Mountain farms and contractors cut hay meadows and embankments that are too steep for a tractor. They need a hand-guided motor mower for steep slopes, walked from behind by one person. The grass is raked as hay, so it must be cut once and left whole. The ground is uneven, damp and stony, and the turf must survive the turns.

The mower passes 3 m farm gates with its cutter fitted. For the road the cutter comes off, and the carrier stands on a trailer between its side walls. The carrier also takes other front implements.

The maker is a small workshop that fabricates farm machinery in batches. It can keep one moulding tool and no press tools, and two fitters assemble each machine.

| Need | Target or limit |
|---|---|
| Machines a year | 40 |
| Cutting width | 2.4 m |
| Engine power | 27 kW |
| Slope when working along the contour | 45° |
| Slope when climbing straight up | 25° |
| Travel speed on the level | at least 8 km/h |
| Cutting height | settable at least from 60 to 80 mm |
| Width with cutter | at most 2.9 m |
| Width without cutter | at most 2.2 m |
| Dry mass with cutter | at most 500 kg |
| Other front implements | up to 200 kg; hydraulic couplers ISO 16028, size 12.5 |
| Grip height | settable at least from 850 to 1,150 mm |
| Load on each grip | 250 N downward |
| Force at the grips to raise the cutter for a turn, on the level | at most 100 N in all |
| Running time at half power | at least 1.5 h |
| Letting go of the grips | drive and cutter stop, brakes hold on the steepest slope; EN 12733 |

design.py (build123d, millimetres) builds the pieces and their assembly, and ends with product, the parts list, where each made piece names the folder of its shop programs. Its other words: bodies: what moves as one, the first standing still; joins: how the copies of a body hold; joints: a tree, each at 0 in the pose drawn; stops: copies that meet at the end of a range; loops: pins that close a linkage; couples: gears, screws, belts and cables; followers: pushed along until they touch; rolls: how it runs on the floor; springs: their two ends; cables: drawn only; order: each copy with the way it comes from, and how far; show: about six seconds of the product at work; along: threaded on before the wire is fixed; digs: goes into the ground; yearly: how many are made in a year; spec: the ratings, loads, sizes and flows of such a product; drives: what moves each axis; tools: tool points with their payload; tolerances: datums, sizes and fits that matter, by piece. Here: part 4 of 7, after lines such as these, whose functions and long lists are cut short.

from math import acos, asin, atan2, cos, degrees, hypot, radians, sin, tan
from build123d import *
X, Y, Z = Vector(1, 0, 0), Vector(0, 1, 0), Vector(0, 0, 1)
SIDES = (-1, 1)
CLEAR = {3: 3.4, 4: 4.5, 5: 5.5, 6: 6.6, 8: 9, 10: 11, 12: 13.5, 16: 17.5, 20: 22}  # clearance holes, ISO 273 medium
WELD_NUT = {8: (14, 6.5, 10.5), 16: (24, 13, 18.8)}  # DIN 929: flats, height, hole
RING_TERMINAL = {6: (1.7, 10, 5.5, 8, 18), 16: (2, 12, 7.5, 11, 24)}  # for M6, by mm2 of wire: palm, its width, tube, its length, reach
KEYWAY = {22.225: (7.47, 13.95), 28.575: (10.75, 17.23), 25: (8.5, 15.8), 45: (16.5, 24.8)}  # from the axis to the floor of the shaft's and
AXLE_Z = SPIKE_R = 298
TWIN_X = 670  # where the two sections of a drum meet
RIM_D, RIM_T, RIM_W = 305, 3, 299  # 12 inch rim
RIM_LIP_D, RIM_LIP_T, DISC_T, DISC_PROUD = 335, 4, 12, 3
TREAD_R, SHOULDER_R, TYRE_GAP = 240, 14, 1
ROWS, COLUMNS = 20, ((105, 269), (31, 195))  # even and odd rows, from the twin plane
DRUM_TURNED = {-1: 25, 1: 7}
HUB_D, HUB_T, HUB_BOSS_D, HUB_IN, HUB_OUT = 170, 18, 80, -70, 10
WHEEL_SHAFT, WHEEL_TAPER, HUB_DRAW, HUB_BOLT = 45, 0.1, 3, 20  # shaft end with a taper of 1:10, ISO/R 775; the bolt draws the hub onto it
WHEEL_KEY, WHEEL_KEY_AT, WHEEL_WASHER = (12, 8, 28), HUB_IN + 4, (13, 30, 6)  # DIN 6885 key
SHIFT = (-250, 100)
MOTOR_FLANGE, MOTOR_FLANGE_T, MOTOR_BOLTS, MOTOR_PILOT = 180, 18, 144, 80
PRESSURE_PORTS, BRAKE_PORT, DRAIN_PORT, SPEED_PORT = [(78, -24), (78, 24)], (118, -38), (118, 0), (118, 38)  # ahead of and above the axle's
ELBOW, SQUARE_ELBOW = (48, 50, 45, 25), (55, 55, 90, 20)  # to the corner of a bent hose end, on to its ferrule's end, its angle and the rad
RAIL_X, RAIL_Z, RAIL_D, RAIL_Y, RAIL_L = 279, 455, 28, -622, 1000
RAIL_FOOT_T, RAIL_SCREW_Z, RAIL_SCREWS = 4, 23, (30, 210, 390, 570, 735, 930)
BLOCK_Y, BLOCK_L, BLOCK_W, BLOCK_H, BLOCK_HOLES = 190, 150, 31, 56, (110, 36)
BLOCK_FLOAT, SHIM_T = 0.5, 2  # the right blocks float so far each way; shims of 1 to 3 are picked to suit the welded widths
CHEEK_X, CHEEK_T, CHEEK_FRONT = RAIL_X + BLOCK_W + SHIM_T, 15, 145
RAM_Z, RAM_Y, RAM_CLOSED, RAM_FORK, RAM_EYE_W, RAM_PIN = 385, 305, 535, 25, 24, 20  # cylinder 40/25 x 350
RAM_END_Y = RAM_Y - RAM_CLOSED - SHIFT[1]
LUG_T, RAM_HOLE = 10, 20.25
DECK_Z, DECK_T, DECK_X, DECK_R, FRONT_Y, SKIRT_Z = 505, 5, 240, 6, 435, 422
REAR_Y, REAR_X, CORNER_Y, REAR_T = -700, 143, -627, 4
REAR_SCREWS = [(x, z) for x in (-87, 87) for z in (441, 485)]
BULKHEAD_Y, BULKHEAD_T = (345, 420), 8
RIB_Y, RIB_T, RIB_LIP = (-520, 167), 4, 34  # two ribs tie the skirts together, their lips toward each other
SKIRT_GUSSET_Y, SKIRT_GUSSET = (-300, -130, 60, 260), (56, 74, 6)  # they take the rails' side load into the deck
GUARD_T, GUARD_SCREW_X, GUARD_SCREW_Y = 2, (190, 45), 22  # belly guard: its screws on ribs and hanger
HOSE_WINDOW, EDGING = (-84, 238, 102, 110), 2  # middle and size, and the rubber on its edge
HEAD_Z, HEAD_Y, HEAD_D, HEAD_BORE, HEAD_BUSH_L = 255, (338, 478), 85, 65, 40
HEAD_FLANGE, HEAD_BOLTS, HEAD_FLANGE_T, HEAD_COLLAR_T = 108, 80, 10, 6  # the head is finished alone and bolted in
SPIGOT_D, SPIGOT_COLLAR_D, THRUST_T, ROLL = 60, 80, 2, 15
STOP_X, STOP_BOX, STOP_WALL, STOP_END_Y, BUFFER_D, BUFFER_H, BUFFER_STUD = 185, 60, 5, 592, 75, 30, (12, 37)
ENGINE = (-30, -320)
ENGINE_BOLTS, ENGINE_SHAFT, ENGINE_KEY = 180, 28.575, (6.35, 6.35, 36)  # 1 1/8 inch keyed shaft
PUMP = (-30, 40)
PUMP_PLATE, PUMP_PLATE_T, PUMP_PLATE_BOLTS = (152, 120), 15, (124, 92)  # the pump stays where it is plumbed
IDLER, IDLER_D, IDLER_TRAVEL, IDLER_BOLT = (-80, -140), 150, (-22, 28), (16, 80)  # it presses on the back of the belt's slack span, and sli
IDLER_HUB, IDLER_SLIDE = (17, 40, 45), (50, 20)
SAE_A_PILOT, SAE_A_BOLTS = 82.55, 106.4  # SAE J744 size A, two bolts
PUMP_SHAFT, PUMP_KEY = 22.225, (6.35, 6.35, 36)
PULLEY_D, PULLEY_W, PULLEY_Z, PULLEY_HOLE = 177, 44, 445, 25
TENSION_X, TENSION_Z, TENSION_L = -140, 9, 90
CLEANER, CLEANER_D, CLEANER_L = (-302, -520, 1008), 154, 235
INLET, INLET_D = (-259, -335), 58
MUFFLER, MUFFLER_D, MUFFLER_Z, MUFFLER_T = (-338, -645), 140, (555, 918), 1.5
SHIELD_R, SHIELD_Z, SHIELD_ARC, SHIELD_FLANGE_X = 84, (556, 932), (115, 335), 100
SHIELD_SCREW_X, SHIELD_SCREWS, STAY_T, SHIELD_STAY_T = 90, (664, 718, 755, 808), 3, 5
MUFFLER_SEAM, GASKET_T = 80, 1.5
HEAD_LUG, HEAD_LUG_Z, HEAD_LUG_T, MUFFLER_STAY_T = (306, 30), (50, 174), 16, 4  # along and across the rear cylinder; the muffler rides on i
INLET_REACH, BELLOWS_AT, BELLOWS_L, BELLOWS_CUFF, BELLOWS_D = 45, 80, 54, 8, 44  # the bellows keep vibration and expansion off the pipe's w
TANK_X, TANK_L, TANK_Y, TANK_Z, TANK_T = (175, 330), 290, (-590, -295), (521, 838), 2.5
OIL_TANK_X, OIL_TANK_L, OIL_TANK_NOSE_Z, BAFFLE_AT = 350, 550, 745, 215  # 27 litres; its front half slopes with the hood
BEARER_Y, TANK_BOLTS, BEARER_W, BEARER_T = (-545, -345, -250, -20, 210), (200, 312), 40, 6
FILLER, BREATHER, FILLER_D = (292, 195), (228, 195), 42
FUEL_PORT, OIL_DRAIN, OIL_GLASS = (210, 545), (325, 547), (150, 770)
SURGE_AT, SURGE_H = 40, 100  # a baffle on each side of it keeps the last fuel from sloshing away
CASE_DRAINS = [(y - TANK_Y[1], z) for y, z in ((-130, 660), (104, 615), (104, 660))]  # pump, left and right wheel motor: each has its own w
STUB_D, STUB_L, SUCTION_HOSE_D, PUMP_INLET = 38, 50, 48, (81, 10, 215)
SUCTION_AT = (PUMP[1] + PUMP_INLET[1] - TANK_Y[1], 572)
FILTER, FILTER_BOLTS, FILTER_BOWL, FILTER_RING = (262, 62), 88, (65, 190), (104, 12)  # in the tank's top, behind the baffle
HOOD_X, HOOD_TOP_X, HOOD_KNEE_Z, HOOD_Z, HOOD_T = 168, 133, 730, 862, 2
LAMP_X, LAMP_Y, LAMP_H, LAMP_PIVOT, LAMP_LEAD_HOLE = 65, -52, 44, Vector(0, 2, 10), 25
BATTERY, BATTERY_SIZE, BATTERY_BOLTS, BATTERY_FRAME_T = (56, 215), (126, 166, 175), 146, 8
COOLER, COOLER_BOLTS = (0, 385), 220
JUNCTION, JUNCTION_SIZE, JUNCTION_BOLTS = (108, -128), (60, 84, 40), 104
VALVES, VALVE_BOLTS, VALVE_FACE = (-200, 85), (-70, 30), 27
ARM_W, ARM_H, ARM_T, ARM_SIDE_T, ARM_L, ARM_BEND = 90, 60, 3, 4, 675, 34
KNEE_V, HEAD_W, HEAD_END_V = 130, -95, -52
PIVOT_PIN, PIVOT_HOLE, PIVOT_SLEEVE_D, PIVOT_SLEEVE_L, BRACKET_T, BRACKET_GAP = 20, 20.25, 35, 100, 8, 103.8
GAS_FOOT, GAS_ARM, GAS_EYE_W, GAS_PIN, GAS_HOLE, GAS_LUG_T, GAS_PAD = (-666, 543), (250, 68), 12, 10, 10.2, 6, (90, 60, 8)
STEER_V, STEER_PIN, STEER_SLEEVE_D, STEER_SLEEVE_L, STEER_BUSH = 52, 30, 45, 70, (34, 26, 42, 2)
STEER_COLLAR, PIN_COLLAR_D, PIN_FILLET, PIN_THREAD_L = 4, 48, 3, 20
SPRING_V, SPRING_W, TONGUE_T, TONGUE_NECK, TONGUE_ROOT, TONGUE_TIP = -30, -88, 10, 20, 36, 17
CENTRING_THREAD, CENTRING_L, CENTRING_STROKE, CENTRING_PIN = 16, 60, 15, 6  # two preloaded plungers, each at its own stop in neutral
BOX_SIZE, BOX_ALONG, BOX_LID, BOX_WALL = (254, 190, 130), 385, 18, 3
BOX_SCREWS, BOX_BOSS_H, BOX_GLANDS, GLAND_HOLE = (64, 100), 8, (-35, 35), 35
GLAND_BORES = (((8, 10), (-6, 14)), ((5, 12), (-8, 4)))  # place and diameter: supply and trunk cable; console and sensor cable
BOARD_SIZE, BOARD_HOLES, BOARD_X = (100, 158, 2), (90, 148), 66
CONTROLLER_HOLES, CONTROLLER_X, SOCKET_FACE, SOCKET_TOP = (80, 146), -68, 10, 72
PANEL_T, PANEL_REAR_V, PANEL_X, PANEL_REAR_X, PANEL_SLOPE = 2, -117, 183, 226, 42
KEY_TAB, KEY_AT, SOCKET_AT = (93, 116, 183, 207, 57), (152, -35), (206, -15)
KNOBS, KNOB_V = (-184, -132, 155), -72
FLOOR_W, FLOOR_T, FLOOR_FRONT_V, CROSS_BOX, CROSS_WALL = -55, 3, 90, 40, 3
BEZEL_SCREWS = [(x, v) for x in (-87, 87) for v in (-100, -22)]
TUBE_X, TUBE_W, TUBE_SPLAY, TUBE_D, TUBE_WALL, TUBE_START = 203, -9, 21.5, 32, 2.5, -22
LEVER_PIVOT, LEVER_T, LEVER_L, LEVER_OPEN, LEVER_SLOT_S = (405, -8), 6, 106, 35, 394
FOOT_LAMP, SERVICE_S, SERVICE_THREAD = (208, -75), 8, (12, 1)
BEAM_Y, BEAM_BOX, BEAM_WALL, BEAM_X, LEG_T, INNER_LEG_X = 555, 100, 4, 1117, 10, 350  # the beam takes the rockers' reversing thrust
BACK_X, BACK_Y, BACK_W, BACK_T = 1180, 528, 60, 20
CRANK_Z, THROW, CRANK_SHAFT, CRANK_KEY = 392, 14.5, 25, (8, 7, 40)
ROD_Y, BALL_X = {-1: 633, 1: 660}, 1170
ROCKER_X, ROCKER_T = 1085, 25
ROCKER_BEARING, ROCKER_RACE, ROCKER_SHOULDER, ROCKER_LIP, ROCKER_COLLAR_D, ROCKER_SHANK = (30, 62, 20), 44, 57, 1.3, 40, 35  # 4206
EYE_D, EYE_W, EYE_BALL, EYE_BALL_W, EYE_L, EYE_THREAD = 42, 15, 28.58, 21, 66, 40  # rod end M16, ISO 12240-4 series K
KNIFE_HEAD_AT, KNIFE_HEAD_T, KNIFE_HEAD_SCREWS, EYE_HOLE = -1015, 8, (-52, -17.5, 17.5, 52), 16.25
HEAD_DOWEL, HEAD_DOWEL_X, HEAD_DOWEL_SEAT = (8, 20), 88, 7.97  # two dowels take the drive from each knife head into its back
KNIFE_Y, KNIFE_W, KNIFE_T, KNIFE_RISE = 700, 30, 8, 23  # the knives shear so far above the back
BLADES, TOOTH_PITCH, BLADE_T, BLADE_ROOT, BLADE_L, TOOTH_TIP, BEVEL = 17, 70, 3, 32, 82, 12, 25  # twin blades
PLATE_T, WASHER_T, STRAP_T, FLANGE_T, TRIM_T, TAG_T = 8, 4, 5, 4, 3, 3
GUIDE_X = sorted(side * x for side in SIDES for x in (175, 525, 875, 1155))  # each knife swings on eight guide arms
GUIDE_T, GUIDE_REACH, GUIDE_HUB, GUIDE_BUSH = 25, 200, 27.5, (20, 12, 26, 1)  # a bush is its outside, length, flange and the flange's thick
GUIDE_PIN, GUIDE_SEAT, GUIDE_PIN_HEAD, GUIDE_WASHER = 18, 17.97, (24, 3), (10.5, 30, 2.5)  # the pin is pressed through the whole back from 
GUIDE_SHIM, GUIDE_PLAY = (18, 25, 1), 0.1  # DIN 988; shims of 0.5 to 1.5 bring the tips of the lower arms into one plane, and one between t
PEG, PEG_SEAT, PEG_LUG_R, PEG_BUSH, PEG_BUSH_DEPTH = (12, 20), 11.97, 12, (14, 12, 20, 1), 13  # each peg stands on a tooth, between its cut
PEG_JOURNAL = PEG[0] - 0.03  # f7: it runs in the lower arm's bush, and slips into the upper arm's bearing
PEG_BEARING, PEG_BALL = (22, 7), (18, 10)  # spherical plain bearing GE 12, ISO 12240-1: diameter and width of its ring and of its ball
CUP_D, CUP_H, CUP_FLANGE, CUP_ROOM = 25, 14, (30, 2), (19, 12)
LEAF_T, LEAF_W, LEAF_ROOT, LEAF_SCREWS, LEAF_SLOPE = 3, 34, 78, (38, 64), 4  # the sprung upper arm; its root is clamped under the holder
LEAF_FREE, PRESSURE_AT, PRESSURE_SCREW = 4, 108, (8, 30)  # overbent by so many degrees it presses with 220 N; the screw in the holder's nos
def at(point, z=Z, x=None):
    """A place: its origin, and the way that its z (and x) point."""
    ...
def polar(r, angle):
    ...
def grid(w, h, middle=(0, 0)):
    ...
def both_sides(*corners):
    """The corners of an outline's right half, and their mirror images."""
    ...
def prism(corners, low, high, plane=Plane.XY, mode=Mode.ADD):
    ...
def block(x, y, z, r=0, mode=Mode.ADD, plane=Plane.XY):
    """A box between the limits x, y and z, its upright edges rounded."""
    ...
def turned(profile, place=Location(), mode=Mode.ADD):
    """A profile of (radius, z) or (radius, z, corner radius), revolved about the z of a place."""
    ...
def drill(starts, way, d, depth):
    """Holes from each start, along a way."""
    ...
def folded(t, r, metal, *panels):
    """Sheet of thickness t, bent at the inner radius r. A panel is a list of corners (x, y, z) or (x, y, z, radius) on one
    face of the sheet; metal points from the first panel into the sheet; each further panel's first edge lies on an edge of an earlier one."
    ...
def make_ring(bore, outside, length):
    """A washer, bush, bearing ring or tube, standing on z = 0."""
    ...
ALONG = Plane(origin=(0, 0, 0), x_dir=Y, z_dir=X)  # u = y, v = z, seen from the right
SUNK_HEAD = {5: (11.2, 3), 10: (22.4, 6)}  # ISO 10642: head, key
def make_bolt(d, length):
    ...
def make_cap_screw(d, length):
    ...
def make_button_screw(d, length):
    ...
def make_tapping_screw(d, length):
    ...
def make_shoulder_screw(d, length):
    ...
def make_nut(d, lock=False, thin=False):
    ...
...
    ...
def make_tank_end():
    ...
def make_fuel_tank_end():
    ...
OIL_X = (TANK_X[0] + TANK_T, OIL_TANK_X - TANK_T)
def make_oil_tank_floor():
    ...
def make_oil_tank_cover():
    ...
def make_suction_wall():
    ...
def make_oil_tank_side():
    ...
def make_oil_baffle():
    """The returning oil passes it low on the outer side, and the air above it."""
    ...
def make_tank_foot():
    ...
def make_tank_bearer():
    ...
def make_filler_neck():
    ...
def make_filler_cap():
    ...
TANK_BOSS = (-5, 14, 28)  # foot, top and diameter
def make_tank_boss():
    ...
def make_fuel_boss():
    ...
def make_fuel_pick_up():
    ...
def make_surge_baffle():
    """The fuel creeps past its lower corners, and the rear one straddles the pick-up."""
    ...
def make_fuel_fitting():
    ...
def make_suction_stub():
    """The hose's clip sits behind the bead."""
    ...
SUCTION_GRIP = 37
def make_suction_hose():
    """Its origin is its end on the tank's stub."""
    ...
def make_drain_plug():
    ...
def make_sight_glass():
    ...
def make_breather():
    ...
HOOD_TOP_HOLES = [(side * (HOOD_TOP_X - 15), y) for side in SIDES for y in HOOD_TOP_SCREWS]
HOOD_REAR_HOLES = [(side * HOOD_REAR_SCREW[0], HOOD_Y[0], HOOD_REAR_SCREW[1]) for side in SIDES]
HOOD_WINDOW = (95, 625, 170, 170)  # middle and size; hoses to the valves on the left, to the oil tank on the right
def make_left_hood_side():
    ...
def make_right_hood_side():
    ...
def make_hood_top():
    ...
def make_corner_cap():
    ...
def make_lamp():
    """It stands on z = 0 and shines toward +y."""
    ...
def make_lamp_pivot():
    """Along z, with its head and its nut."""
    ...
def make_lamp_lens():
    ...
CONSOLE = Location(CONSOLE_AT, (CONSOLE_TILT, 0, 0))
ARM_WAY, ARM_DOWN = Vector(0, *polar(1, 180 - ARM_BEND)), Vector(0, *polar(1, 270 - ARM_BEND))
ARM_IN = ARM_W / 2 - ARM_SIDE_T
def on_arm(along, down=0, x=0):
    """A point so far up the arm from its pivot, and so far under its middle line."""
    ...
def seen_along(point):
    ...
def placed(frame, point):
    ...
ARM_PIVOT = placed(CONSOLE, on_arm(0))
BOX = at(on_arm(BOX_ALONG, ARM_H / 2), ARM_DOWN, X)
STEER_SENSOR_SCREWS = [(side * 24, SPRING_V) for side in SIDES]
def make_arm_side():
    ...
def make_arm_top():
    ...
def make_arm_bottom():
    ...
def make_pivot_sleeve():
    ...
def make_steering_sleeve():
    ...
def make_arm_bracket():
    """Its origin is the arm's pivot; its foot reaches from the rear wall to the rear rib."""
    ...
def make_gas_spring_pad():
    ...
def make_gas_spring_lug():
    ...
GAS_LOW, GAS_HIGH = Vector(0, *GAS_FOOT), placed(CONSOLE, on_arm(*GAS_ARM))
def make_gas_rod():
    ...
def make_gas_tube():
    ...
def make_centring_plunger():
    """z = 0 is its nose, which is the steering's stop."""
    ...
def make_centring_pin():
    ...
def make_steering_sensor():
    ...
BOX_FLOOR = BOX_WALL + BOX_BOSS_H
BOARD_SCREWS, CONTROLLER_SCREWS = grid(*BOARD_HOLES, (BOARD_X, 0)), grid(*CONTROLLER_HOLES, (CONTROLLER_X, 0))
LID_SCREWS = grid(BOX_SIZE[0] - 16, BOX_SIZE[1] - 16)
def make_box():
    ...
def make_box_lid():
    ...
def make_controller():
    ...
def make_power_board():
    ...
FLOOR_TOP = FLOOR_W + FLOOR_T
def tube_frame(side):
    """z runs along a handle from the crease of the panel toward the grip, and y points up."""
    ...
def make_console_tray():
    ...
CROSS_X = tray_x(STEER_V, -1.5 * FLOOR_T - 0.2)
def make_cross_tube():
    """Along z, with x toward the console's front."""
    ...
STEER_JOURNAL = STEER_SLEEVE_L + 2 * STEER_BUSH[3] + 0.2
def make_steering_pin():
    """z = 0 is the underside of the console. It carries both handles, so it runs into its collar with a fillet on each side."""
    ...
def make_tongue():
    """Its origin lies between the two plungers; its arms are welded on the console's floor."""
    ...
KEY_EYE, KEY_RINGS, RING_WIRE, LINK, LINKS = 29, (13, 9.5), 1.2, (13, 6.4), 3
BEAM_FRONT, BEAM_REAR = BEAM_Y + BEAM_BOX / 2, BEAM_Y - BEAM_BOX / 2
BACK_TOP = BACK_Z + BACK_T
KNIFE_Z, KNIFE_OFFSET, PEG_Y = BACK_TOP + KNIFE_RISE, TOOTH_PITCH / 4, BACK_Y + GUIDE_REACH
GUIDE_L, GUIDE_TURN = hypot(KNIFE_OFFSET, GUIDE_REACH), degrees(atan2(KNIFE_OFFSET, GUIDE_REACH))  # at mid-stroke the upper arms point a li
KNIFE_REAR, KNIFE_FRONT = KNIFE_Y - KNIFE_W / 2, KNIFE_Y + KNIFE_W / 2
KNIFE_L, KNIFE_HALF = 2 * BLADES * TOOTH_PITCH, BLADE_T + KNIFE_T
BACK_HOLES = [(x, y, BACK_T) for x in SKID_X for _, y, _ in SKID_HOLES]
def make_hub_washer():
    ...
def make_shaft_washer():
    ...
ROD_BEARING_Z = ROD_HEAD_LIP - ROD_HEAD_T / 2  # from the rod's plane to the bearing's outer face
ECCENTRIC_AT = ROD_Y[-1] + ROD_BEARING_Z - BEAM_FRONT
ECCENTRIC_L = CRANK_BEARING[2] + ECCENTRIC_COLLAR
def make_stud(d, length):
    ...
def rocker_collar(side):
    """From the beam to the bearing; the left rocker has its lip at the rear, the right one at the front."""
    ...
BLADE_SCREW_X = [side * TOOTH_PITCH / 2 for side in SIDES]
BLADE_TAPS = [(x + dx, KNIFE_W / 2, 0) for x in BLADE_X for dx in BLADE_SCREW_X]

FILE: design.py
BLADE_HEAD, BLADE_SUNK, BACK_SINK = SUNK_HEAD[5][0], 0.3, 7  # the screw lies below the face that shears; its cone runs on into the knife back
HEAD_TAPS = [(KNIFE_HEAD_AT + x, KNIFE_W / 2, 0) for x in KNIFE_HEAD_SCREWS]
HEAD_DOWEL_HOLES = [(KNIFE_HEAD_AT + side * HEAD_DOWEL_X, KNIFE_W / 2, 0) for side in SIDES]
PEG_HOLES = [(x, PEG_Y - KNIFE_REAR, 0) for x in GUIDE_X]
TOOTH = [(TOOTH_PITCH, BLADE_ROOT), ((TOOTH_PITCH + TOOTH_TIP) / 2, BLADE_L), ((TOOTH_PITCH - TOOTH_TIP) / 2, BLADE_L), (0, BLADE_ROOT)]


def blade_edges():
    """The outer and the inner cutting edge of the right tooth, drawn on past their ends; the metal lies on their left."""
    edges = [(Vector(*a), Vector(*b)) for a, b in (TOOTH[:2], TOOTH[2:])]
    return [(a - (b - a).normalized() * 16, b + (b - a).normalized() * 16) for a, b in edges]


def make_blade():
    """z = 0 is the face that shears, and y = 0 its rear edge."""
    reach, sink = BLADE_T / tan(radians(BEVEL)), BLADE_HEAD / 2 + BLADE_SUNK
    with BuildPart() as part:
        prism([(0, 0), (TOOTH_PITCH, 0), *TOOTH], 0, BLADE_T)
        block((0, TOOTH_PITCH - 0.2), (0, BLADE_L), (0, BLADE_T), mode=Mode.INTERSECT)
        for a, b in blade_edges():
            prism([(0, 0), (reach, BLADE_T), (0, BLADE_T)], 0, (b - a).length, Plane(origin=a, x_dir=Z.cross(b - a), z_dir=b - a), Mode.SUBTRACT)
        turned([(0, 0), (sink, 0), (sink - BLADE_T, BLADE_T), (0, BLADE_T)], Pos(BLADE_SCREW_X[1], KNIFE_W / 2, 0), Mode.SUBTRACT)
        mirror(about=Plane.YZ)
    return part.part


def make_knife_back():
    """A lug reaches forward over a tooth for each peg, so that the leaves press on the middle of the blades."""
    r, lugs = PEG_LUG_R, []
    for x, y, _ in reversed(PEG_HOLES):
        lugs += [(x + r + 6, KNIFE_W, 6), (x + r - 1, y + r, r - 1), (x - r + 1, y + r, r - 1), (x - r - 6, KNIFE_W, 6)]
    with BuildPart() as part:
        prism([(-KNIFE_L / 2, 0), (KNIFE_L / 2, 0), (KNIFE_L / 2, KNIFE_W), *lugs, (-KNIFE_L / 2, KNIFE_W)], 0, KNIFE_T)
        drill(BLADE_TAPS, Z, 5, KNIFE_T)
        add([Solid.make_cone(BACK_SINK / 2, 2, BACK_SINK / 2 - 2, Plane(tap)) for tap in BLADE_TAPS], mode=Mode.SUBTRACT)
        drill(HEAD_TAPS, Z, 6, KNIFE_T)
        drill(HEAD_DOWEL_HOLES, Z, HEAD_DOWEL_SEAT, KNIFE_T)
        drill(PEG_HOLES, Z, PEG_SEAT, KNIFE_T)
    return part.part


def knife_peg(spare=0):
    """z = 0 is the end that is pressed into the knife back. Its nose finds the bush or the bearing."""
    r, journal_r, end = PEG[0] / 2 + spare, PEG_JOURNAL / 2 + spare, PEG[1]
    with BuildPart() as part:
        turned([(0, 0), (r - 0.5 - spare, 0), (r, 1 + 2 * spare), (r, KNIFE_T - 1), (journal_r, KNIFE_T), (journal_r, end - 2 - 2 * spare), (journal_r - 1 - spare, end), (0, end)])
    return part.part


def make_knife_peg():
    return knife_peg()


def knife_head(side):
    """In the frame of its knife, but from the place of its rod end. It is dowelled and screwed on, so that no weld weakens the knife back."""
    eye, reach = ROD_Y[side] - KNIFE_REAR, HEAD_DOWEL_X + 12
    with BuildPart() as part:
        prism(both_sides((20, eye - 20, 16), (30, -10, 15), (reach, 2, 6), (reach, KNIFE_W, 6)), 0, KNIFE_HEAD_T)
        drill([(x, KNIFE_W / 2, 0) for x in KNIFE_HEAD_SCREWS], Z, CLEAR[6], KNIFE_HEAD_T)
        drill([(side * HEAD_DOWEL_X, KNIFE_W / 2, 0) for side in SIDES], Z, HEAD_DOWEL_SEAT, KNIFE_HEAD_T)
        drill([(0, eye, 0)], Z, EYE_HOLE, KNIFE_HEAD_T)
    return part.part


def make_upper_knife_head():
    return knife_head(-1)


def make_lower_knife_head():
    return knife_head(1)


# The guide arms have their origin on their pivot, on top of the back. The lower ones are stiff, the upper ones press the knives together.
LOWER_HUB = (GUIDE_SHIM[2] + GUIDE_BUSH[3], GUIDE_SHIM[2] + GUIDE_BUSH[3] + GUIDE_HUB)
GUIDE_TIER = LOWER_HUB[1] + GUIDE_BUSH[3] + GUIDE_PLAY  # a shim, an arm with its bushes, and its play
UPPER_HUB, GUIDE_PIN_L = tuple(GUIDE_TIER + z for z in LOWER_HUB), 2 * GUIDE_TIER
LOWER_TIP, BALL_Z = KNIFE_RISE - KNIFE_HALF - PEG_BUSH[3], KNIFE_RISE + KNIFE_HALF + PEG_BALL[1] / 2
LEAF_TOP = BALL_Z + LEAF_T / 2  # the leaf lies level with the ball's middle, so that the drive's pull doesn't lift it
LEAF_SEAT = at((0, LEAF_ROOT, LEAF_TOP), (0, *polar(1, LEAF_SLOPE - 90)), X)  # the holder's underside; z points down
LEAF_HOLES = [placed(LEAF_SEAT, (0, LEAF_ROOT - y, 0)) for y in LEAF_SCREWS]
LEAF_DOWN, LEAF_THREAD, HOLDER_NOSE = Plane(LEAF_SEAT).z_dir, 12, LEAF_TOP + 4


def guide_pin(spare=0):
    """z = 0 is the top of the back. Its journal passes the seat in which its foot is pressed."""
    r, (head, head_t) = GUIDE_PIN / 2 + spare, GUIDE_PIN_HEAD
    with BuildPart() as part:
        turned([(0, -BACK_T - head_t), (head / 2 - 1, -BACK_T - head_t), (head / 2, 1 - BACK_T - head_t), (head / 2, -BACK_T), (r, -BACK_T), (r, -1), (r - 0.02, 0),
                (r - 0.02, GUIDE_PIN_L - 1 - spare), (r - 1 - spare, GUIDE_PIN_L), (0, GUIDE_PIN_L)])
        drill([(0, 0, GUIDE_PIN_L)], -Z, 10, PIN_THREAD_L)
    return part.part


def make_guide_pin():
    return guide_pin()


def make_guide_arm():
    """The bush's seat is blind, so that no soil gets in from below."""
    (low, high), r = LOWER_HUB, PEG_BUSH[0] / 2
    point = PEG_BUSH_DEPTH + 0.6 * r  # of the drill
    floor = LOWER_TIP - round(point + 2)
    with BuildPart() as part:
        prism([(-15, low), (BACK_W / 2 + 6, low), (GUIDE_L - 12, floor, 40), (GUIDE_L + 13, floor, 5), (GUIDE_L + 13, LOWER_TIP, 1), (KNIFE_REAR - BACK_Y - 15, LOWER_TIP, 40), (18, high, 20), (-15, high)],
              -GUIDE_T / 2, GUIDE_T / 2, ALONG)
        drill([(0, 0, low)], Z, GUIDE_BUSH[0], GUIDE_HUB)
        turned([(0, 0), (r, 0), (r, -PEG_BUSH_DEPTH), (0, -point)], Pos(0, GUIDE_L, LOWER_TIP), Mode.SUBTRACT)
    return part.part


def make_leaf_holder():
    (low, high), nose = UPPER_HUB, PRESSURE_AT + 11
    heel = seen_along(placed(LEAF_SEAT, (0, LEAF_ROOT - 20, 0)))
    with BuildPart() as part:
        prism([(-15, low), (15, low), (*heel, 2), (LEAF_ROOT, LEAF_TOP), (LEAF_ROOT + 4, HOLDER_NOSE, 3), (nose, HOLDER_NOSE, 2), (nose, high, 3), (-15, high)], -GUIDE_T / 2, GUIDE_T / 2, ALONG)
        drill([(0, 0, low)], Z, GUIDE_BUSH[0], GUIDE_HUB)
        drill(LEAF_HOLES, -LEAF_DOWN, 6, LEAF_THREAD)
        drill([(0, PRESSURE_AT, high)], -Z, PRESSURE_SCREW[0], high - HOLDER_NOSE)
    return part.part


def make_guide_leaf():
    w, tail = LEAF_W / 2, placed(LEAF_SEAT, (0, LEAF_ROOT - LEAF_SCREWS[0] + 10, 0))
    with BuildPart() as part:
        folded(LEAF_T, 4 * LEAF_T, -Z, both_sides((w, LEAF_ROOT, LEAF_TOP), (w, GUIDE_L + w, LEAF_TOP, w - 1)), [(-w, LEAF_ROOT, LEAF_TOP), (w, LEAF_ROOT, LEAF_TOP), (w, tail.Y, tail.Z, 3), (-w, tail.Y, tail.Z, 3)])
        drill(LEAF_HOLES, LEAF_DOWN, CLEAR[6], LEAF_T)
        drill([(0, GUIDE_L, LEAF_TOP)], -Z, CUP_D, LEAF_T)
    return part.part


def make_peg_cup():
    """z = 0 is its mouth. The leaf bears on its flange, and it covers the bearing against rain and soil."""
    r, seat, (flange, flange_t), (room, deep) = CUP_D / 2 + 0.015, PEG_BEARING[0] / 2 - 0.015, CUP_FLANGE, CUP_ROOM
    with BuildPart() as part:
        turned([(seat + 0.4, 0), (flange / 2, 0), (flange / 2, flange_t), (r, flange_t), (r, CUP_H - 1), (r - 1, CUP_H), (0, CUP_H), (0, deep), (room / 2, deep), (room / 2, PEG_BEARING[1]), (seat, PEG_BEARING[1]), (seat, 0.4)])
    return part.part


def make_peg_ring():
    d, w = PEG_BEARING
    with BuildPart() as part:
        Cylinder(d / 2, w)
        Sphere(PEG_BALL[0] / 2 + 0.02, mode=Mode.SUBTRACT)
    return part.part


def make_peg_ball():
    d, w = PEG_BALL
    with BuildPart() as part:
        Sphere(d / 2)
        Cylinder(d, w, mode=Mode.INTERSECT)
        drill([(0, 0, -w / 2)], Z, PEG[0], w)
    return part.part


# ---------------------------------------------------------------- where the sub-assemblies lie
DECK = Pos(0, 0, DECK_Z)
UNDER_DECK = DECK_Z - DECK_T
DRUM = {side: at((side * TWIN_X, 0, AXLE_Z), side * X, Z) for side in SIDES}
MOTORS = [at((side * TWIN_X, 0, AXLE_Z), side * X, Y) for side in SIDES]
RIMS = [DRUM[side] * Rot(flip, 0, 0) for side in SIDES for flip in (0, 180)]
TYRES = [at((side * TWIN_X, 0, AXLE_Z), side * way * X, (0, *polar(1, 180 - DRUM_TURNED[side] - (way < 0) * 360 / ROWS))) for side in SIDES for way in (1, -1)]
RAM = at((0, RAM_Y, RAM_Z), -Z, -Y)
BLOCKS = [at((side * RAIL_X, end * BLOCK_Y, RAIL_Z), Y, side * X) for side in SIDES for end in SIDES]
HEAD_FRONT, HEAD_REAR = at((0, BULKHEAD_Y[1] + BULKHEAD_T, HEAD_Z), Y), at((0, BULKHEAD_Y[0], HEAD_Z), -Y)
ON_ENGINE, ON_PUMP, ON_VALVES = Pos(*ENGINE, DECK_Z), Pos(*PUMP, DECK_Z + PUMP_PLATE_T), Pos(*VALVES, DECK_Z)
SQUARE_ENDS = [ON_PUMP * WORK_PORT, *(ON_VALVES * port for port in VALVE_PORTS)]
ON_UNIT, ON_RELAY = (ON_ENGINE * on_crankcase(*place) for place in (ENGINE_UNIT, START_RELAY))
ON_MUFFLER = Pos(*MUFFLER, 0)
PLUS, MINUS = (Pos(*BATTERY, DECK_Z + POST_H) * Pos(post) for post in BATTERY_POSTS)
STARTER_LUGS = [PLUS * Rot(0, 0, -90), MINUS * Rot(0, 0, 180)]
FUSE, SUPPLY_LUG = PLUS * Pos(0, 0, RING_TERMINAL[16][0]), MINUS * Pos(0, 0, RING_TERMINAL[16][0]) * Rot(0, 0, -90)
FUEL_OUTLET = at((FUEL_PORT[0], TANK_Y[0], FUEL_PORT[1]), -Y)
OIL_TANK = Pos(0, TANK_Y[1], 0)
SUCTION = OIL_TANK * at((TANK_X[0], *SUCTION_AT), -X)
SUCTION_END = SUCTION.position - X * (STUB_L - SUCTION_GRIP)
DRAIN, GLASS = OIL_TANK * at((OIL_DRAIN[0], OIL_TANK_L, OIL_DRAIN[1]), Y), OIL_TANK * at((OIL_TANK_X, *OIL_GLASS), X)
DRAIN_BOSSES = [OIL_TANK * at((TANK_X[0], *port), -X) for port in CASE_DRAINS]
ON_FILTER = OIL_TANK * Pos(*FILTER, TANK_Z[1] + FILTER_RING[1])
BREATHERS = [Pos(BREATHER[0], y + BREATHER[1], TANK_Z[1]) for y in TANK_Y]
FILLERS = [Pos(FILLER[0], y + FILLER[1], TANK_Z[1]) for y in TANK_Y]
LAMPS = [Pos(side * LAMP_X, LAMP_Y, HOOD_Z + HOOD_T) for side in SIDES]
GAS = at(GAS_LOW, GAS_HIGH - GAS_LOW, X)
GAS_LUG_X = (-GAS_EYE_W / 2 - 0.3 - GAS_LUG_T, GAS_EYE_W / 2 + 0.3)
GAS_PINS = [at(eye + X * GAS_LUG_X[0], -X) for eye in (GAS_LOW, GAS_HIGH)]
RAM_PINS = [at((RAM_FORK / 2 + LUG_T, y, RAM_Z), X) for y in (RAM_Y, RAM_END_Y)]
ARM_PIN = at(ARM_PIVOT - X * (BRACKET_GAP / 2 + BRACKET_T), -X)
STEERING = CONSOLE * Pos(0, STEER_V, FLOOR_W)
SLEEVE_TOP = -STEER_COLLAR - STEER_BUSH[3]
STEERING_END = STEERING * at((0, 0, -STEER_COLLAR - STEER_JOURNAL), -Z)
CENTRING_NUTS = [CONSOLE * at((side * ARM_W / 2, SPRING_V, SPRING_W), side * X) for side in SIDES]
CENTRING = [CONSOLE * at((side * (TONGUE_NECK / 2 + CENTRING_STROKE), SPRING_V, SPRING_W), side * X) for side in SIDES]
IN_BOX = CONSOLE * BOX
LEFT, RIGHT = (CONSOLE * tube_frame(side) for side in SIDES)
SERVICE = RIGHT * at((TUBE_D / 2, 0, SERVICE_S), X)
LEVER = RIGHT * at((LEVER_T / 2, LEVER_PIVOT[1], LEVER_PIVOT[0]), -X, Z)
KEY = CONSOLE * at((KEY_AT[0], PANEL_REAR_V, KEY_AT[1]), -Y, X)
RING_DROP = (KEY_RINGS[0] + 1.5, 2 * KEY_RINGS[0] + KEY_RINGS[1] + 0.1)
LINK_PITCH = LINK[0] - RING_WIRE - 0.05
LINK_DROP = [RING_DROP[1] + KEY_RINGS[1] - LINK[0] / 2 + LINK_PITCH * (k + 1) for k in range(LINKS)]
TAG_DROP = LINK_DROP[-1] + LINK[0] / 2 - 0.8
KNOB_PLACES = [CONSOLE * Pos(x, KNOB_V, 0) for x in KNOBS]
CRANK = at((0, BEAM_FRONT, CRANK_Z), Y, X)
THROWS = {side: Vector(0, ROD_Y[side], CRANK_Z + side * THROW) for side in SIDES}
BALLS = {side: Vector(side * BALL_X, ROD_Y[side], CRANK_Z) for side in SIDES}
RODS = {side: at(THROWS[side], BALLS[side] - THROWS[side], -side * Y) for side in SIDES}
ROD_L = hypot(BALL_X, THROW)
ROD_HEADS = [at(THROWS[side], -side * Y, BALLS[side] - THROWS[side]) for side in SIDES]
BEARINGS = [at(THROWS[side] - Y * side * ROD_BEARING_Z, -side * Y, X) for side in SIDES]
ROCKERS = {side: at((side * ROCKER_X, ROD_Y[side], HEAD_Z), -side * Y, side * X) for side in SIDES}
KNIVES = {side: at((-side * KNIFE_OFFSET, KNIFE_REAR, KNIFE_Z), -side * Z, -side * X) for side in SIDES}  # the left rocker drives the upper knife
ROCKER_BEARINGS = [at((side * ROCKER_X, BEAM_FRONT + rocker_collar(side), HEAD_Z), Y) for side in SIDES]
LOW_BALLS = {side: Vector(side * ROCKER_X, ROD_Y[side], KNIFE_Z) for side in SIDES}
EYES = {side: placed(KNIVES[side], (KNIFE_HEAD_AT, ROD_Y[side] - KNIFE_REAR, KNIFE_HALF - EYE_BALL_W / 2)) for side in SIDES}
EYE_BOLTS = [at(EYES[side] - Z * (EYE_BALL_W / 2 + KNIFE_HEAD_T * (side > 0)), -Z) for side in SIDES]
SOCKETS = [*(rod * Pos(0, 0, ROD_L) for rod in RODS.values()), *(at(LOW_BALLS[side], LOW_BALLS[side] - EYES[side], side * Y) for side in SIDES)]
GUIDES = [Pos(x, BACK_Y, BACK_TOP) for x in GUIDE_X]
UPPER_GUIDES, LOWER_GUIDES = ([guide * Rot(0, 0, side * GUIDE_TURN) for guide in GUIDES] for side in SIDES)
PEG_BALLS = [guide * Pos(0, GUIDE_L, BALL_Z) for guide in UPPER_GUIDES]
SKID_BOLTS = [Pos(x, BACK_Y + y, 0) for x, y, _ in BACK_HOLES]
SHAFT_ENDS = [at((*ENGINE, PULLEY_Z), -Z), at((*PUMP, PULLEY_Z), -Z), STEERING_END, CRANK * Pos(0, 0, ECCENTRIC_AT + 2 * ECCENTRIC_L), *(place * Pos(0, 0, ROCKER_BEARING[2]) for place in ROCKER_BEARINGS)]
SPIGOT = at((0, HEAD_Y[1] + THRUST_T, HEAD_Z), -Y)


def from_below(spots, z=UNDER_DECK):
    return [at((*spot, z), -Z) for spot in spots]


def copies(piece, places):
    return [place * piece for place in places]


def motor_elbow(k, port):
    """A hose end on the left (0) or right (1) wheel motor; it is bent downward, into the hose's loop."""
    return MOTORS[k] * at((*port, PORT_FACE), -Z, -SIDES[k] * Y)


if __name__ == "__main__":
    assembly = Compound(children=[
        DECK * make_deck(),  # Deck-1
        DECK * make_rear_wall(),  # Rear wall-1
        DECK * corner_place(-1, 0.5) * make_type_plate(),  # Type plate-1
        *copies(make_bulkhead(), [at((0, y + BULKHEAD_T, HEAD_Z), -Y, X) for y in BULKHEAD_Y]),  # Bulkhead
        at((0, HEAD_Y[0], HEAD_Z), Y) * make_head_tube(),  # Head tube-1
        HEAD_FRONT * make_head_flange(),  # Head flange-1
        HEAD_REAR * make_head_collar(),  # Head collar-1
        *copies(make_bolt(10, 35), [face * Pos(x, y, t) for face, t in ((HEAD_FRONT, HEAD_FLANGE_T), (HEAD_REAR, HEAD_COLLAR_T)) for x, y, _ in HEAD_HOLES]),  # Head bolt
        *copies(make_nut(10, True), [face * at((x, y, -BULKHEAD_T), -Z) for face in (HEAD_FRONT, HEAD_REAR) for x, y, _ in HEAD_HOLES]),  # Head nut
        at((-LUG_T / 2, 0, 0), X, Y) * make_head_web(),  # Head web-1
        *copies(make_ring(SPIGOT_D, HEAD_BORE, HEAD_BUSH_L), [at((0, HEAD_Y[0], HEAD_Z), Y), at((0, HEAD_Y[1], HEAD_Z), -Y)]),  # Head bush
        *copies(make_ring(SPIGOT_D + 0.3, HEAD_D, THRUST_T), [at((0, HEAD_Y[0], HEAD_Z), -Y), at((0, HEAD_Y[1], HEAD_Z), Y)]),  # Thrust washer
        *copies(make_stop_arm(), [at((side * STOP_X, STOP_END_Y - STOP_L, STOP_Z + STOP_BOX / 2), Y, X) for side in SIDES]),  # Stop arm
        *copies(make_buffer(BUFFER_D, BUFFER_H, *BUFFER_STUD), from_below([(side * STOP_X, BEAM_Y) for side in SIDES], STOP_Z)),  # Roll buffer
        *copies(make_nut(BUFFER_STUD[0], True), [Pos(side * STOP_X, BEAM_Y, STOP_Z + STOP_WALL) for side in SIDES]),  # Buffer nut
        *copies(make_cylinder_lug(), [at((x, RAM_Y, RAM_Z), X, Y) for x in (-RAM_FORK / 2 - LUG_T, RAM_FORK / 2)]),  # Cylinder lug
        *copies(make_deck_rib(), [DECK * Pos(0, y, 0) * Rot(0, 0, turn) for y, turn in zip(RIB_Y, (0, 180))]),  # Deck rib
        *copies(make_skirt_gusset(), [at((side * (DECK_X - DECK_T), y, UNDER_DECK), side * Y, -side * X) for side in SIDES for y in SKIRT_GUSSET_Y]),  # Skirt gusset
        DECK * Pos(0, REAR_Y + REAR_T, 0) * make_guard_hanger(),  # Guard hanger-1
        Pos(0, 0, SKIRT_Z - GUARD_T) * make_belly_guard(),  # Belly guard-1
        DECK * Pos(*HOSE_WINDOW[:2], 0) * make_edging(*HOSE_WINDOW[2:], 20, DECK_T),  # Deck edging-1
        *copies(make_weld_nut(8), [*from_below(PUMP_PLATE_HOLES), *(Pos(*spot, SKIRT_Z + RIB_T) for spot in GUARD_HOLES), *(at((x, REAR_Y + REAR_T + RIB_T, z), Y) for x, z in REAR_SCREWS)]),  # Weld nut
        *copies(make_button_screw(8, 16), [at((x, REAR_Y, z), -Y) for x, z in REAR_SCREWS]),  # Rear screw
        *copies(make_button_screw(8, 16), from_below(GUARD_HOLES, SKIRT_Z - GUARD_T)),  # Guard screw
        *copies(make_rail(), [at((side * RAIL_X, RAIL_Y, RAIL_Z), Y, side * X) for side in SIDES]),  # Guide rail
        *copies(make_cap_screw(6, 16), [DECK * at(hole, side * X) * Pos(0, 0, RAIL_FOOT_T) for side in SIDES for hole in rail_holes(side)]),  # Rail screw
        *copies(make_nut(6, True), [DECK * at(hole, -side * X) * Pos(0, 0, DECK_T) for side in SIDES for hole in rail_holes(side)]),  # Rail nut
        RAM * make_ram_barrel(),  # Cylinder barrel-1
        RAM * Pos(SHIFT[1], 0, 0) * make_ram_rod(),  # Cylinder rod-1
        *copies(make_shoulder_screw(RAM_PIN, 45), RAM_PINS),  # Cylinder pin
        *copies(make_nut(16, True), [pin * at((0, 0, -length), -Z) for pin, length in zip([*RAM_PINS, ARM_PIN], (45, 45, 120))]),  # Pin nut

        at((-CHEEK_X, 0, AXLE_Z), X) * make_axle_beam(),  # Axle beam-1
        *copies(make_axle_cheek(), [at((x, 0, AXLE_Z), X, Y) for x in (-CHEEK_X - CHEEK_T, CHEEK_X)]),  # Axle cheek
        *copies(make_axle_lug(), [at((x, 0, AXLE_Z), X, Y) for x in (-RAM_FORK / 2 - LUG_T, RAM_FORK / 2)]),  # Axle lug
        *copies(make_rail_block(0), BLOCKS[:2]),  # Rail block
        *copies(make_rail_block(BLOCK_FLOAT), BLOCKS[2:]),  # Floating block
        *copies(make_block_shim(), [place * at((BLOCK_W, 0, 0), X, Z) for place in BLOCKS]),  # Block shim
        *copies(make_cap_screw(8, 30), [at((side * (CHEEK_X + CHEEK_T), y, AXLE_Z + z), side * X) for side in SIDES for y, z in BLOCK_SCREWS]),  # Block screw
        *copies(make_wheel_motor(), MOTORS),  # Wheel motor
        *copies(make_elbow_hose_end(ELBOW), [*(motor_elbow(k, port) for k in (0, 1) for port in PRESSURE_PORTS), *(ON_PUMP * port for port in PUMP_PORTS)]),  # Large hose end
        *copies(make_hose_end("G1/4"), [motor * at((*port, PORT_FACE), -Z) for motor in MOTORS for port in HOSE_ENDS["G1/4"]]),  # Small hose end
        *copies(make_wheel_shaft(), DRUM.values()),  # Wheel shaft
        *copies(make_cap_screw(12, 30), [drum * Pos(*spot, MOTOR_FACE + MOTOR_FLANGE_T) for drum in DRUM.values() for spot in grid(MOTOR_BOLTS, MOTOR_BOLTS)]),  # Motor screw

        *copies(make_key(WHEEL_KEY), [drum * Pos(KEYWAY[WHEEL_SHAFT][0], 0, WHEEL_KEY_AT) for drum in DRUM.values()]),  # Hub key
        *copies(make_hub(), DRUM.values()),  # Hub
        *copies(make_hub_washer(), [drum * Pos(0, 0, HUB_OUT) for drum in DRUM.values()]),  # Hub washer
        *copies(make_bolt(HUB_BOLT, 50), [drum * Pos(0, 0, HUB_OUT + PLATE_T) for drum in DRUM.values()]),  # Hub bolt
        *copies(make_rim_disc(), RIMS),  # Rim disc
        *copies(make_rim_barrel(), RIMS),  # Rim barrel
        *copies(make_rim_lip(), [rim * Pos(0, 0, RIM_W) for rim in RIMS]),  # Rim lip
        *copies(make_tyre(), TYRES),  # Tyre
        *copies(make_tyre_wall(), [tyre * Pos(0, 0, TYRE_GAP) for tyre in TYRES]),  # Tyre wall
        *copies(make_spike(), [tyre * place for tyre in TYRES for place in spike_places()]),  # Spike
        *copies(make_ring(*WHEEL_WASHER), [drum * Pos(hole) for drum in DRUM.values() for hole in hub_holes(DISC_T)]),  # Wheel washer
        *copies(make_bolt(12, 45), [drum * Pos(hole) for drum in DRUM.values() for hole in hub_holes(DISC_T + WHEEL_WASHER[2])]),  # Wheel bolt

        ON_ENGINE * make_engine_block(),  # Engine-1
        ON_ENGINE * make_crankshaft(),  # Crankshaft-1
        ON_ENGINE * make_engine_shroud(),  # Engine shroud-1
        ON_ENGINE * make_fan_screen(),  # Fan screen-1
        ON_ENGINE * make_screen_ring(),  # Screen ring-1
        ON_UNIT * make_engine_unit(),  # Engine control unit-1
        ON_RELAY * make_start_relay(),  # Start relay-1
        ON_ENGINE * Pos(-182, -116, SHROUD_TOP) * make_oil_cap(),  # Oil cap-1
        at(CLEANER, Y, X) * make_air_cleaner(),  # Air cleaner-1
        *copies(make_cleaner_latch(), [at(CLEANER, Y, X) * Rot(0, 0, angle) * Pos(CLEANER_D / 2 + 2, 0, 36) for angle in (-8, 36, 208)]),  # Cleaner latch
        Pos(*INLET, CLEANER[2] + 68) * make_rain_cap(),  # Rain cap-1
        Pos(*INLET, CLEANER[2] + 74) * make_hose_clip(INLET_D),  # Hose clip-1
        ON_ENGINE * make_intake_hose(),  # Intake hose-1
        *copies(make_bolt(10, 30), from_below(ENGINE_HOLES)),  # Engine bolt
        Pos(*ENGINE, PULLEY_Z) * make_engine_pulley(),  # Engine pulley-1
        Pos(*PUMP, PULLEY_Z) * make_pump_pulley(),  # Pump pulley-1
        *copies(make_key(ENGINE_KEY), [Pos(x + KEYWAY[shaft][0], y, PULLEY_Z + 4) for (x, y), shaft in ((ENGINE, ENGINE_SHAFT), (PUMP, PUMP_SHAFT))]),  # Pulley key
        *copies(make_shaft_washer(), SHAFT_ENDS),  # Shaft washer
        *copies(make_bolt(10, 20), [end * Pos(0, 0, WASHER_T) for end in SHAFT_ENDS]),  # Shaft bolt
        Pos(*ENGINE, PULLEY_Z) * make_belt(),  # Belt-1
        Pos(*PUMP, DECK_Z) * make_pump_plate(),  # Pump plate-1
        *copies(make_ring(8.4, 21, WASHER_T), [Pos(*spot, DECK_Z + PUMP_PLATE_T) for spot in PUMP_PLATE_HOLES]),  # Plate washer
        *copies(make_bolt(8, 30), [Pos(*spot, DECK_Z + PUMP_PLATE_T + WASHER_T) for spot in PUMP_PLATE_HOLES]),  # Plate bolt
        Pos(*IDLER, PULLEY_Z) * make_idler_wheel(),  # Idler wheel-1
        Pos(*IDLER, PULLEY_Z) * make_ring(*IDLER_HUB),  # Idler hub-1
        Pos(*IDLER, UNDER_DECK - LUG_T) * make_idler_spacer(),  # Idler spacer-1
        Pos(*IDLER, DECK_Z) * make_idler_slide(),  # Idler slide-1
        at((*IDLER, PULLEY_Z), -Z) * make_bolt(*IDLER_BOLT),  # Idler bolt-1
        at((TENSION_X, IDLER[1], DECK_Z + TENSION_Z), -X) * make_nut(8),  # Tension nut-1
        at((TENSION_X, IDLER[1], DECK_Z), X, Y) * make_tension_lug(),  # Tension lug-1
        at((IDLER[0] - IDLER_SLIDE[0] / 2 - TENSION_L, IDLER[1], DECK_Z + TENSION_Z), -X) * make_bolt(8, TENSION_L),  # Tension screw-1
        ON_PUMP * make_pump(),  # Pump-1
        ON_PUMP * make_pump_shaft(),  # Pump shaft-1
        *copies(make_cap_screw(10, 25), [*(ON_PUMP * Pos(side * SAE_A_BOLTS / 2, 0, 14) for side in SIDES), *(CRANK * at((side * SAE_A_BOLTS / 2, 0, -14), -Z) for side in SIDES)]),  # Flange screw
        ON_VALVES * make_valve_block(),  # Valve block-1
        *copies(make_elbow_hose_end(SQUARE_ELBOW), SQUARE_ENDS),  # Square hose end
        Pos(*COOLER, DECK_Z) * make_oil_cooler(),  # Oil cooler-1
        *copies(make_bolt(8, 20), from_below([*VALVE_HOLES, *COOLER_HOLES, *((TANK_BOLTS[0], y) for y in BEARER_Y)])),  # Deck bolt
        Pos(*BATTERY, DECK_Z) * make_battery(),  # Battery-1
        Pos(*BATTERY, DECK_Z) * make_battery_frame(),  # Battery frame-1
        *copies(make_ring_terminal(16), STARTER_LUGS),  # Starter lug
        SUPPLY_LUG * make_ring_terminal(6),  # Supply lug-1
        FUSE * make_main_fuse(),  # Main fuse-1
        FUSE * Pos(0, 0, FUSE_H) * make_bolt(6, 25),  # Plus bolt-1
        SUPPLY_LUG * Pos(0, 0, RING_TERMINAL[6][0]) * make_bolt(6, 12),  # Minus bolt-1
        Pos(*JUNCTION, DECK_Z) * make_junction_box(),  # Junction box-1
        *copies(make_bolt(5, 10), [Pos(*spot, DECK_Z + 4) for spot in JUNCTION_HOLES]),  # Junction bolt
        Pos(*BATTERY, DECK_Z + BATTERY_SIZE[2]) * make_battery_strap(),  # Battery strap-1
        *copies(make_stud(6, 190), [Pos(*spot, DECK_Z + BATTERY_SIZE[2] + 14) for spot in BATTERY_HOLES]),  # Battery rod
        *copies(make_nut(6, True), [Pos(*spot, DECK_Z + BATTERY_SIZE[2] + STRAP_T) for spot in BATTERY_HOLES]),  # Battery nut

        ON_MUFFLER * make_muffler_shell(),  # Muffler shell-1
        ON_MUFFLER * Pos(0, 0, MUFFLER_Z[1] - MUFFLER_T) * make_muffler_top(),  # Muffler top-1
        ON_MUFFLER * Pos(0, 0, STAY_Z + (MUFFLER_STAY_T - MUFFLER_T) / 2) * make_muffler_baffle(),  # Muffler baffle-1
        ON_MUFFLER * Pos(0, 0, MUFFLER_Z[0]) * make_muffler_bottom(),  # Muffler bottom-1
        ON_MUFFLER * Pos(*TAIL, TAIL_Z[0]) * make_tail_pipe(),  # Tail pipe-1
        ON_MUFFLER * ALONG_PIPE * Pos(0, 0, INLET_REACH) * make_inlet_pipe(),  # Inlet pipe-1
        ON_MUFFLER * ALONG_PIPE * Pos(0, 0, BELLOWS_AT) * make_bellows(),  # Exhaust bellows-1
        ON_MUFFLER * make_exhaust_pipe(),  # Exhaust pipe-1
        Pos(EXHAUST_PORT) * make_exhaust_gasket(),  # Exhaust gasket-1
        Pos(EXHAUST_PORT + Z * GASKET_T) * make_exhaust_flange(),  # Exhaust flange-1
        *copies(make_bolt(8, 20), [ON_ENGINE * Pos(x, y, z + GASKET_T + FLANGE_T) for x, y, z in EXHAUST_TAPS]),  # Exhaust bolt
        ON_ENGINE * REAR_BANK * Pos(0, 0, HEAD_LUG_Z[0] - MUFFLER_STAY_T) * make_muffler_foot(),  # Muffler foot-1
        ON_ENGINE * REAR_BANK * Pos(0, 0, HEAD_LUG_Z[1]) * make_muffler_stay(),  # Muffler stay-1
        *copies(make_bolt(8, 16), [ON_ENGINE * tap * Pos(0, 0, MUFFLER_STAY_T) for tap in LUG_TAPS]),  # Muffler bolt
        ON_MUFFLER * at((0, 30, MUFFLER_Z[1]), -Y, X) * make_lifting_eye(),  # Lifting eye-1
        ON_MUFFLER * make_shield_stay(),  # Shield stay-1
        ON_MUFFLER * make_shield(),  # Shield-1
        *copies(make_shield_post(), [ON_MUFFLER * post for post in ON_POSTS]),  # Shield post
        *copies(make_button_screw(5, 8), [*(ON_MUFFLER * at((SHIELD_SCREW_X, SHIELD_Y, z), -Y) for z in SHIELD_SCREWS), *(ON_MUFFLER * post * Pos(0, 0, SHIELD_R - MUFFLER_D / 2) for post in ON_POSTS)]),  # Shield screw

        *copies(make_tank_bearer(), [Pos(0, y, DECK_Z) for y in BEARER_Y]),  # Tank bearer
        *copies(make_tank_foot(), [Pos(0, y, DECK_Z + BEARER_T) for y in BEARER_Y]),  # Tank foot
        Pos(0, TANK_Y[0], 0) * make_tank_floor(),  # Tank floor-1
        Pos(0, TANK_Y[0], 0) * make_tank_cover(),  # Tank cover-1
        at((0, TANK_Y[0] + TANK_L, 0), -Y, X) * make_tank_end(),  # Tank end-1
        at((0, TANK_Y[0] + TANK_T, 0), -Y, X) * make_fuel_tank_end(),  # Fuel tank end-1
        OIL_TANK * make_oil_tank_floor(),  # Oil tank floor-1
        OIL_TANK * make_oil_tank_cover(),  # Oil tank cover-1
        OIL_TANK * at((TANK_X[0], 0, 0), X, Y) * make_suction_wall(),  # Suction wall-1
        OIL_TANK * at((OIL_X[1], 0, 0), X, Y) * make_oil_tank_side(),  # Oil tank side-1
        OIL_TANK * at((0, BAFFLE_AT, 0), -Y, X) * make_oil_baffle(),  # Oil baffle-1
        ON_FILTER * Pos(0, 0, -FILTER_RING[1]) * make_filter_ring(),  # Filter ring-1
        ON_FILTER * make_oil_filter(),  # Oil filter-1
        *copies(make_cap_screw(6, 16), [ON_FILTER * Pos(x, y, 6) for x, y, _ in FILTER_HOLES]),  # Filter screw
        *copies(make_tank_boss(), [*BREATHERS, DRAIN, GLASS, *DRAIN_BOSSES]),  # Tank boss
        DRAIN_BOSSES[0] * Pos(0, 0, TANK_BOSS[1]) * make_hose_end("M16 DN12"),  # Pump drain end-1
        *copies(make_hose_end("M16 DN6"), [boss * Pos(0, 0, TANK_BOSS[1]) for boss in DRAIN_BOSSES[1:]]),  # Motor drain end
        FUEL_OUTLET * make_fuel_boss(),  # Fuel boss-1
        Pos(0, TANK_Y[0], 0) * make_fuel_pick_up(),  # Fuel pick-up-1
        *copies(make_surge_baffle(), [at((0, TANK_Y[0] + TANK_L / 2 + side * SURGE_AT, 0), -Y, X) for side in SIDES]),  # Surge baffle
        FUEL_OUTLET * Pos(0, 0, TANK_BOSS[1]) * make_fuel_fitting(),  # Fuel fitting-1
        SUCTION * make_suction_stub(),  # Suction stub-1
        Pos(SUCTION_END) * make_suction_hose(),  # Suction hose-1
        *copies(make_hose_clip(SUCTION_HOSE_D), [at(SUCTION_END - X * 6, -X, -Z), ON_PUMP * Pos(PUMP_INLET) * at((0, 0, SUCTION_GRIP - 18), Z, -X)]),  # Suction clip
        DRAIN * Pos(0, 0, TANK_BOSS[1]) * make_drain_plug(),  # Drain plug-1
        GLASS * Pos(0, 0, TANK_BOSS[1]) * make_sight_glass(),  # Sight glass-1
        *copies(make_breather(), [place * Pos(0, 0, TANK_BOSS[1]) for place in BREATHERS]),  # Breather
        *copies(make_filler_neck(), FILLERS),  # Filler neck
        *copies(make_filler_cap(), FILLERS),  # Filler cap
        *copies(make_bolt(8, 14), from_below([(TANK_BOLTS[1], y) for y in BEARER_Y], DECK_Z)),  # Tank bolt

        Location() * make_left_hood_side(),  # Left hood side-1
        Location() * make_right_hood_side(),  # Right hood side-1
        Location() * make_hood_top(),  # Hood top-1
        *copies(make_edging(*HOOD_WINDOW[2:], 15, HOOD_T), [at((side * HOOD_X, *HOOD_WINDOW[:2]), side * X) for side in SIDES]),  # Hood edging
        Pos(0, LAMP_Y, HOOD_Z + HOOD_T) * make_grommet(LAMP_LEAD_HOLE, HOOD_T, (-4, 5), (4, 5)),  # Lamp grommet-1
        *copies(make_clinch_nut(6), [*(Pos(*spot, DECK_Z + HOOD_T) for spot in HOOD_FOOT_HOLES), *from_below(HOOD_TOP_HOLES, HOOD_Z - HOOD_T), *(at(Vector(hole) + Y * HOOD_T, Y) for hole in HOOD_REAR_HOLES),
                                     *(IN_BOX * place for place in from_below(grid(*BOX_SCREWS), -ARM_T))]),  # Clinch nut
        *copies(make_bolt(6, 12), [*from_below(HOOD_FOOT_HOLES), *(Pos(*spot, HOOD_Z + HOOD_T) for spot in HOOD_TOP_HOLES[1::2])]),  # Hood bolt
        *copies(make_button_screw(6, 12), [at(Vector(hole) - Y * HOOD_T, -Y) for hole in HOOD_REAR_HOLES]),  # Hood screw
        *copies(make_corner_cap(), [Pos(*spot, HOOD_Z + HOOD_T) for spot in HOOD_TOP_HOLES[::2]]),  # Corner cap
        *copies(make_flanged_bush(CLEAR[6], 8.5, 7.5, 13), [Pos(*spot, HOOD_Z + HOOD_T + 6) for spot in HOOD_TOP_HOLES[::2]]),  # Cap sleeve
        *copies(make_cap_screw(6, 16), [Pos(*spot, HOOD_Z + HOOD_T + 7.5) for spot in HOOD_TOP_HOLES[::2]]),  # Cap screw
        *copies(make_lamp(), LAMPS),  # Lamp
        *copies(make_lamp_lens(), [lamp * at((0, 28, LAMP_H), Y, X) for lamp in LAMPS]),  # Lamp lens
        *copies(make_lamp_pivot(), [lamp * at(LAMP_PIVOT, X) for lamp in LAMPS]),  # Lamp pivot
        *copies(make_nut(8, True), [*(lamp * at((0, 0, -HOOD_T), -Z) for lamp in LAMPS), CONSOLE * Pos(*FOOT_LAMP, FLOOR_TOP)]),  # Lamp nut

        *copies(make_arm_bracket(), [at(ARM_PIVOT + X * x, X, Y) for x in (-BRACKET_GAP / 2 - BRACKET_T, BRACKET_GAP / 2)]),  # Arm bracket
        ARM_PIN * make_shoulder_screw(PIVOT_PIN, 120),  # Arm pin-1
        *copies(make_arm_side(), [CONSOLE * at((x, 0, 0), X, Y) for x in (-ARM_W / 2, ARM_IN)]),  # Arm side
        CONSOLE * make_arm_top(),  # Arm top-1
        CONSOLE * make_arm_bottom(),  # Arm bottom-1
        at(ARM_PIVOT - X * PIVOT_SLEEVE_L / 2, X) * make_pivot_sleeve(),  # Pivot sleeve-1
        *copies(make_flanged_bush(PIVOT_PIN, PIVOT_PIN + 3, 16.5, 30), [at(ARM_PIVOT + X * side * PIVOT_SLEEVE_L / 2, side * X) for side in SIDES]),  # Pivot bush
        *copies(make_gas_spring_pad(), [Pos(0, GAS_FOOT[0], DECK_Z), CONSOLE * at(on_arm(GAS_ARM[0], ARM_H / 2), ARM_DOWN, X)]),  # Gas spring pad
        *copies(make_gas_spring_lug(), [*(at(GAS_LOW + X * x, X, Y) for x in GAS_LUG_X), *(CONSOLE * at(on_arm(*GAS_ARM, x), X, ARM_WAY) for x in GAS_LUG_X)]),  # Gas spring lug
        GAS * make_gas_rod(),  # Gas spring rod-1
        GAS * make_gas_tube(),  # Gas spring tube-1
        *copies(make_shoulder_screw(GAS_PIN, 25), GAS_PINS),  # Gas spring pin
        *copies(make_nut(8, True), [pin * at((0, 0, -25), -Z) for pin in GAS_PINS]),  # Gas spring nut
        STEERING * Pos(0, 0, SLEEVE_TOP - STEER_SLEEVE_L) * make_steering_sleeve(),  # Steering sleeve-1
        *copies(make_flanged_bush(STEER_PIN, *STEER_BUSH, PIN_FILLET + 0.5), [STEERING * Pos(0, 0, SLEEVE_TOP), STEERING * at((0, 0, SLEEVE_TOP - STEER_SLEEVE_L), -Z)]),  # Steering bush
        *copies(make_weld_nut(CENTRING_THREAD), CENTRING_NUTS),  # Centring nut
        *copies(make_nut(CENTRING_THREAD, thin=True), [nut * Pos(0, 0, WELD_NUT[CENTRING_THREAD][1]) for nut in CENTRING_NUTS]),  # Centring jam nut
        *copies(make_centring_plunger(), CENTRING),  # Centring plunger
        *copies(make_centring_pin(), CENTRING),  # Centring pin
        CONSOLE * Pos(0, SPRING_V, HEAD_W - ARM_H / 2 + ARM_T) * make_steering_sensor(),  # Steering sensor-1
        *copies(make_cap_screw(3, 8), [CONSOLE * Pos(*spot, HEAD_W - ARM_H / 2 + ARM_T + 4) for spot in STEER_SENSOR_SCREWS]),  # Sensor screw
        IN_BOX * make_box(),  # Electrics box-1
        IN_BOX * make_box_lid(),  # Box lid-1
        *copies(make_ring(6.2, 16, 2), [IN_BOX * Pos(*spot, BOX_WALL) for spot in grid(*BOX_SCREWS)]),  # Sealing washer
        *copies(make_button_screw(6, 12), [IN_BOX * Pos(*spot, BOX_WALL + 2) for spot in grid(*BOX_SCREWS)]),  # Box screw
        IN_BOX * Pos(0, BOX_GLANDS[0], BOX_WALL) * make_grommet(GLAND_HOLE, BOX_WALL + ARM_T, *GLAND_BORES[0]),  # Lower cable entry-1
        IN_BOX * Pos(0, BOX_GLANDS[1], BOX_WALL) * make_grommet(GLAND_HOLE, BOX_WALL + ARM_T, *GLAND_BORES[1]),  # Upper cable entry-1
        *copies(make_tapping_screw(4.2, 16), [IN_BOX * Pos(*spot, BOX_SIZE[2] - BOX_LID + 4) for spot in LID_SCREWS]),  # Lid screw
        IN_BOX * Pos(CONTROLLER_X, 0, BOX_FLOOR) * make_controller(),  # Controller-1
        IN_BOX * Pos(BOARD_X, 0, BOX_FLOOR) * make_power_board(),  # Power board-1
        *copies(make_tapping_screw(3.5, 9.5), [*(IN_BOX * Pos(*spot, BOX_FLOOR + 2) for spot in CONTROLLER_SCREWS), *(IN_BOX * Pos(*spot, BOX_FLOOR + BOARD_SIZE[2]) for spot in BOARD_SCREWS),
                                               *(CONSOLE * place for place in from_below(BEZEL_SCREWS, -PANEL_T))]),  # Tapping screw

        CONSOLE * make_console_tray(),  # Console tray-1
        CONSOLE * at((-CROSS_BOX - CROSS_X, STEER_V, FLOOR_TOP + CROSS_BOX / 2), X, Y) * make_cross_tube(),  # Cross tube-1
        STEERING * make_steering_pin(),  # Steering pin-1
        CONSOLE * at((0, SPRING_V + TONGUE_T / 2, SPRING_W), -Y, X) * make_tongue(),  # Tongue-1
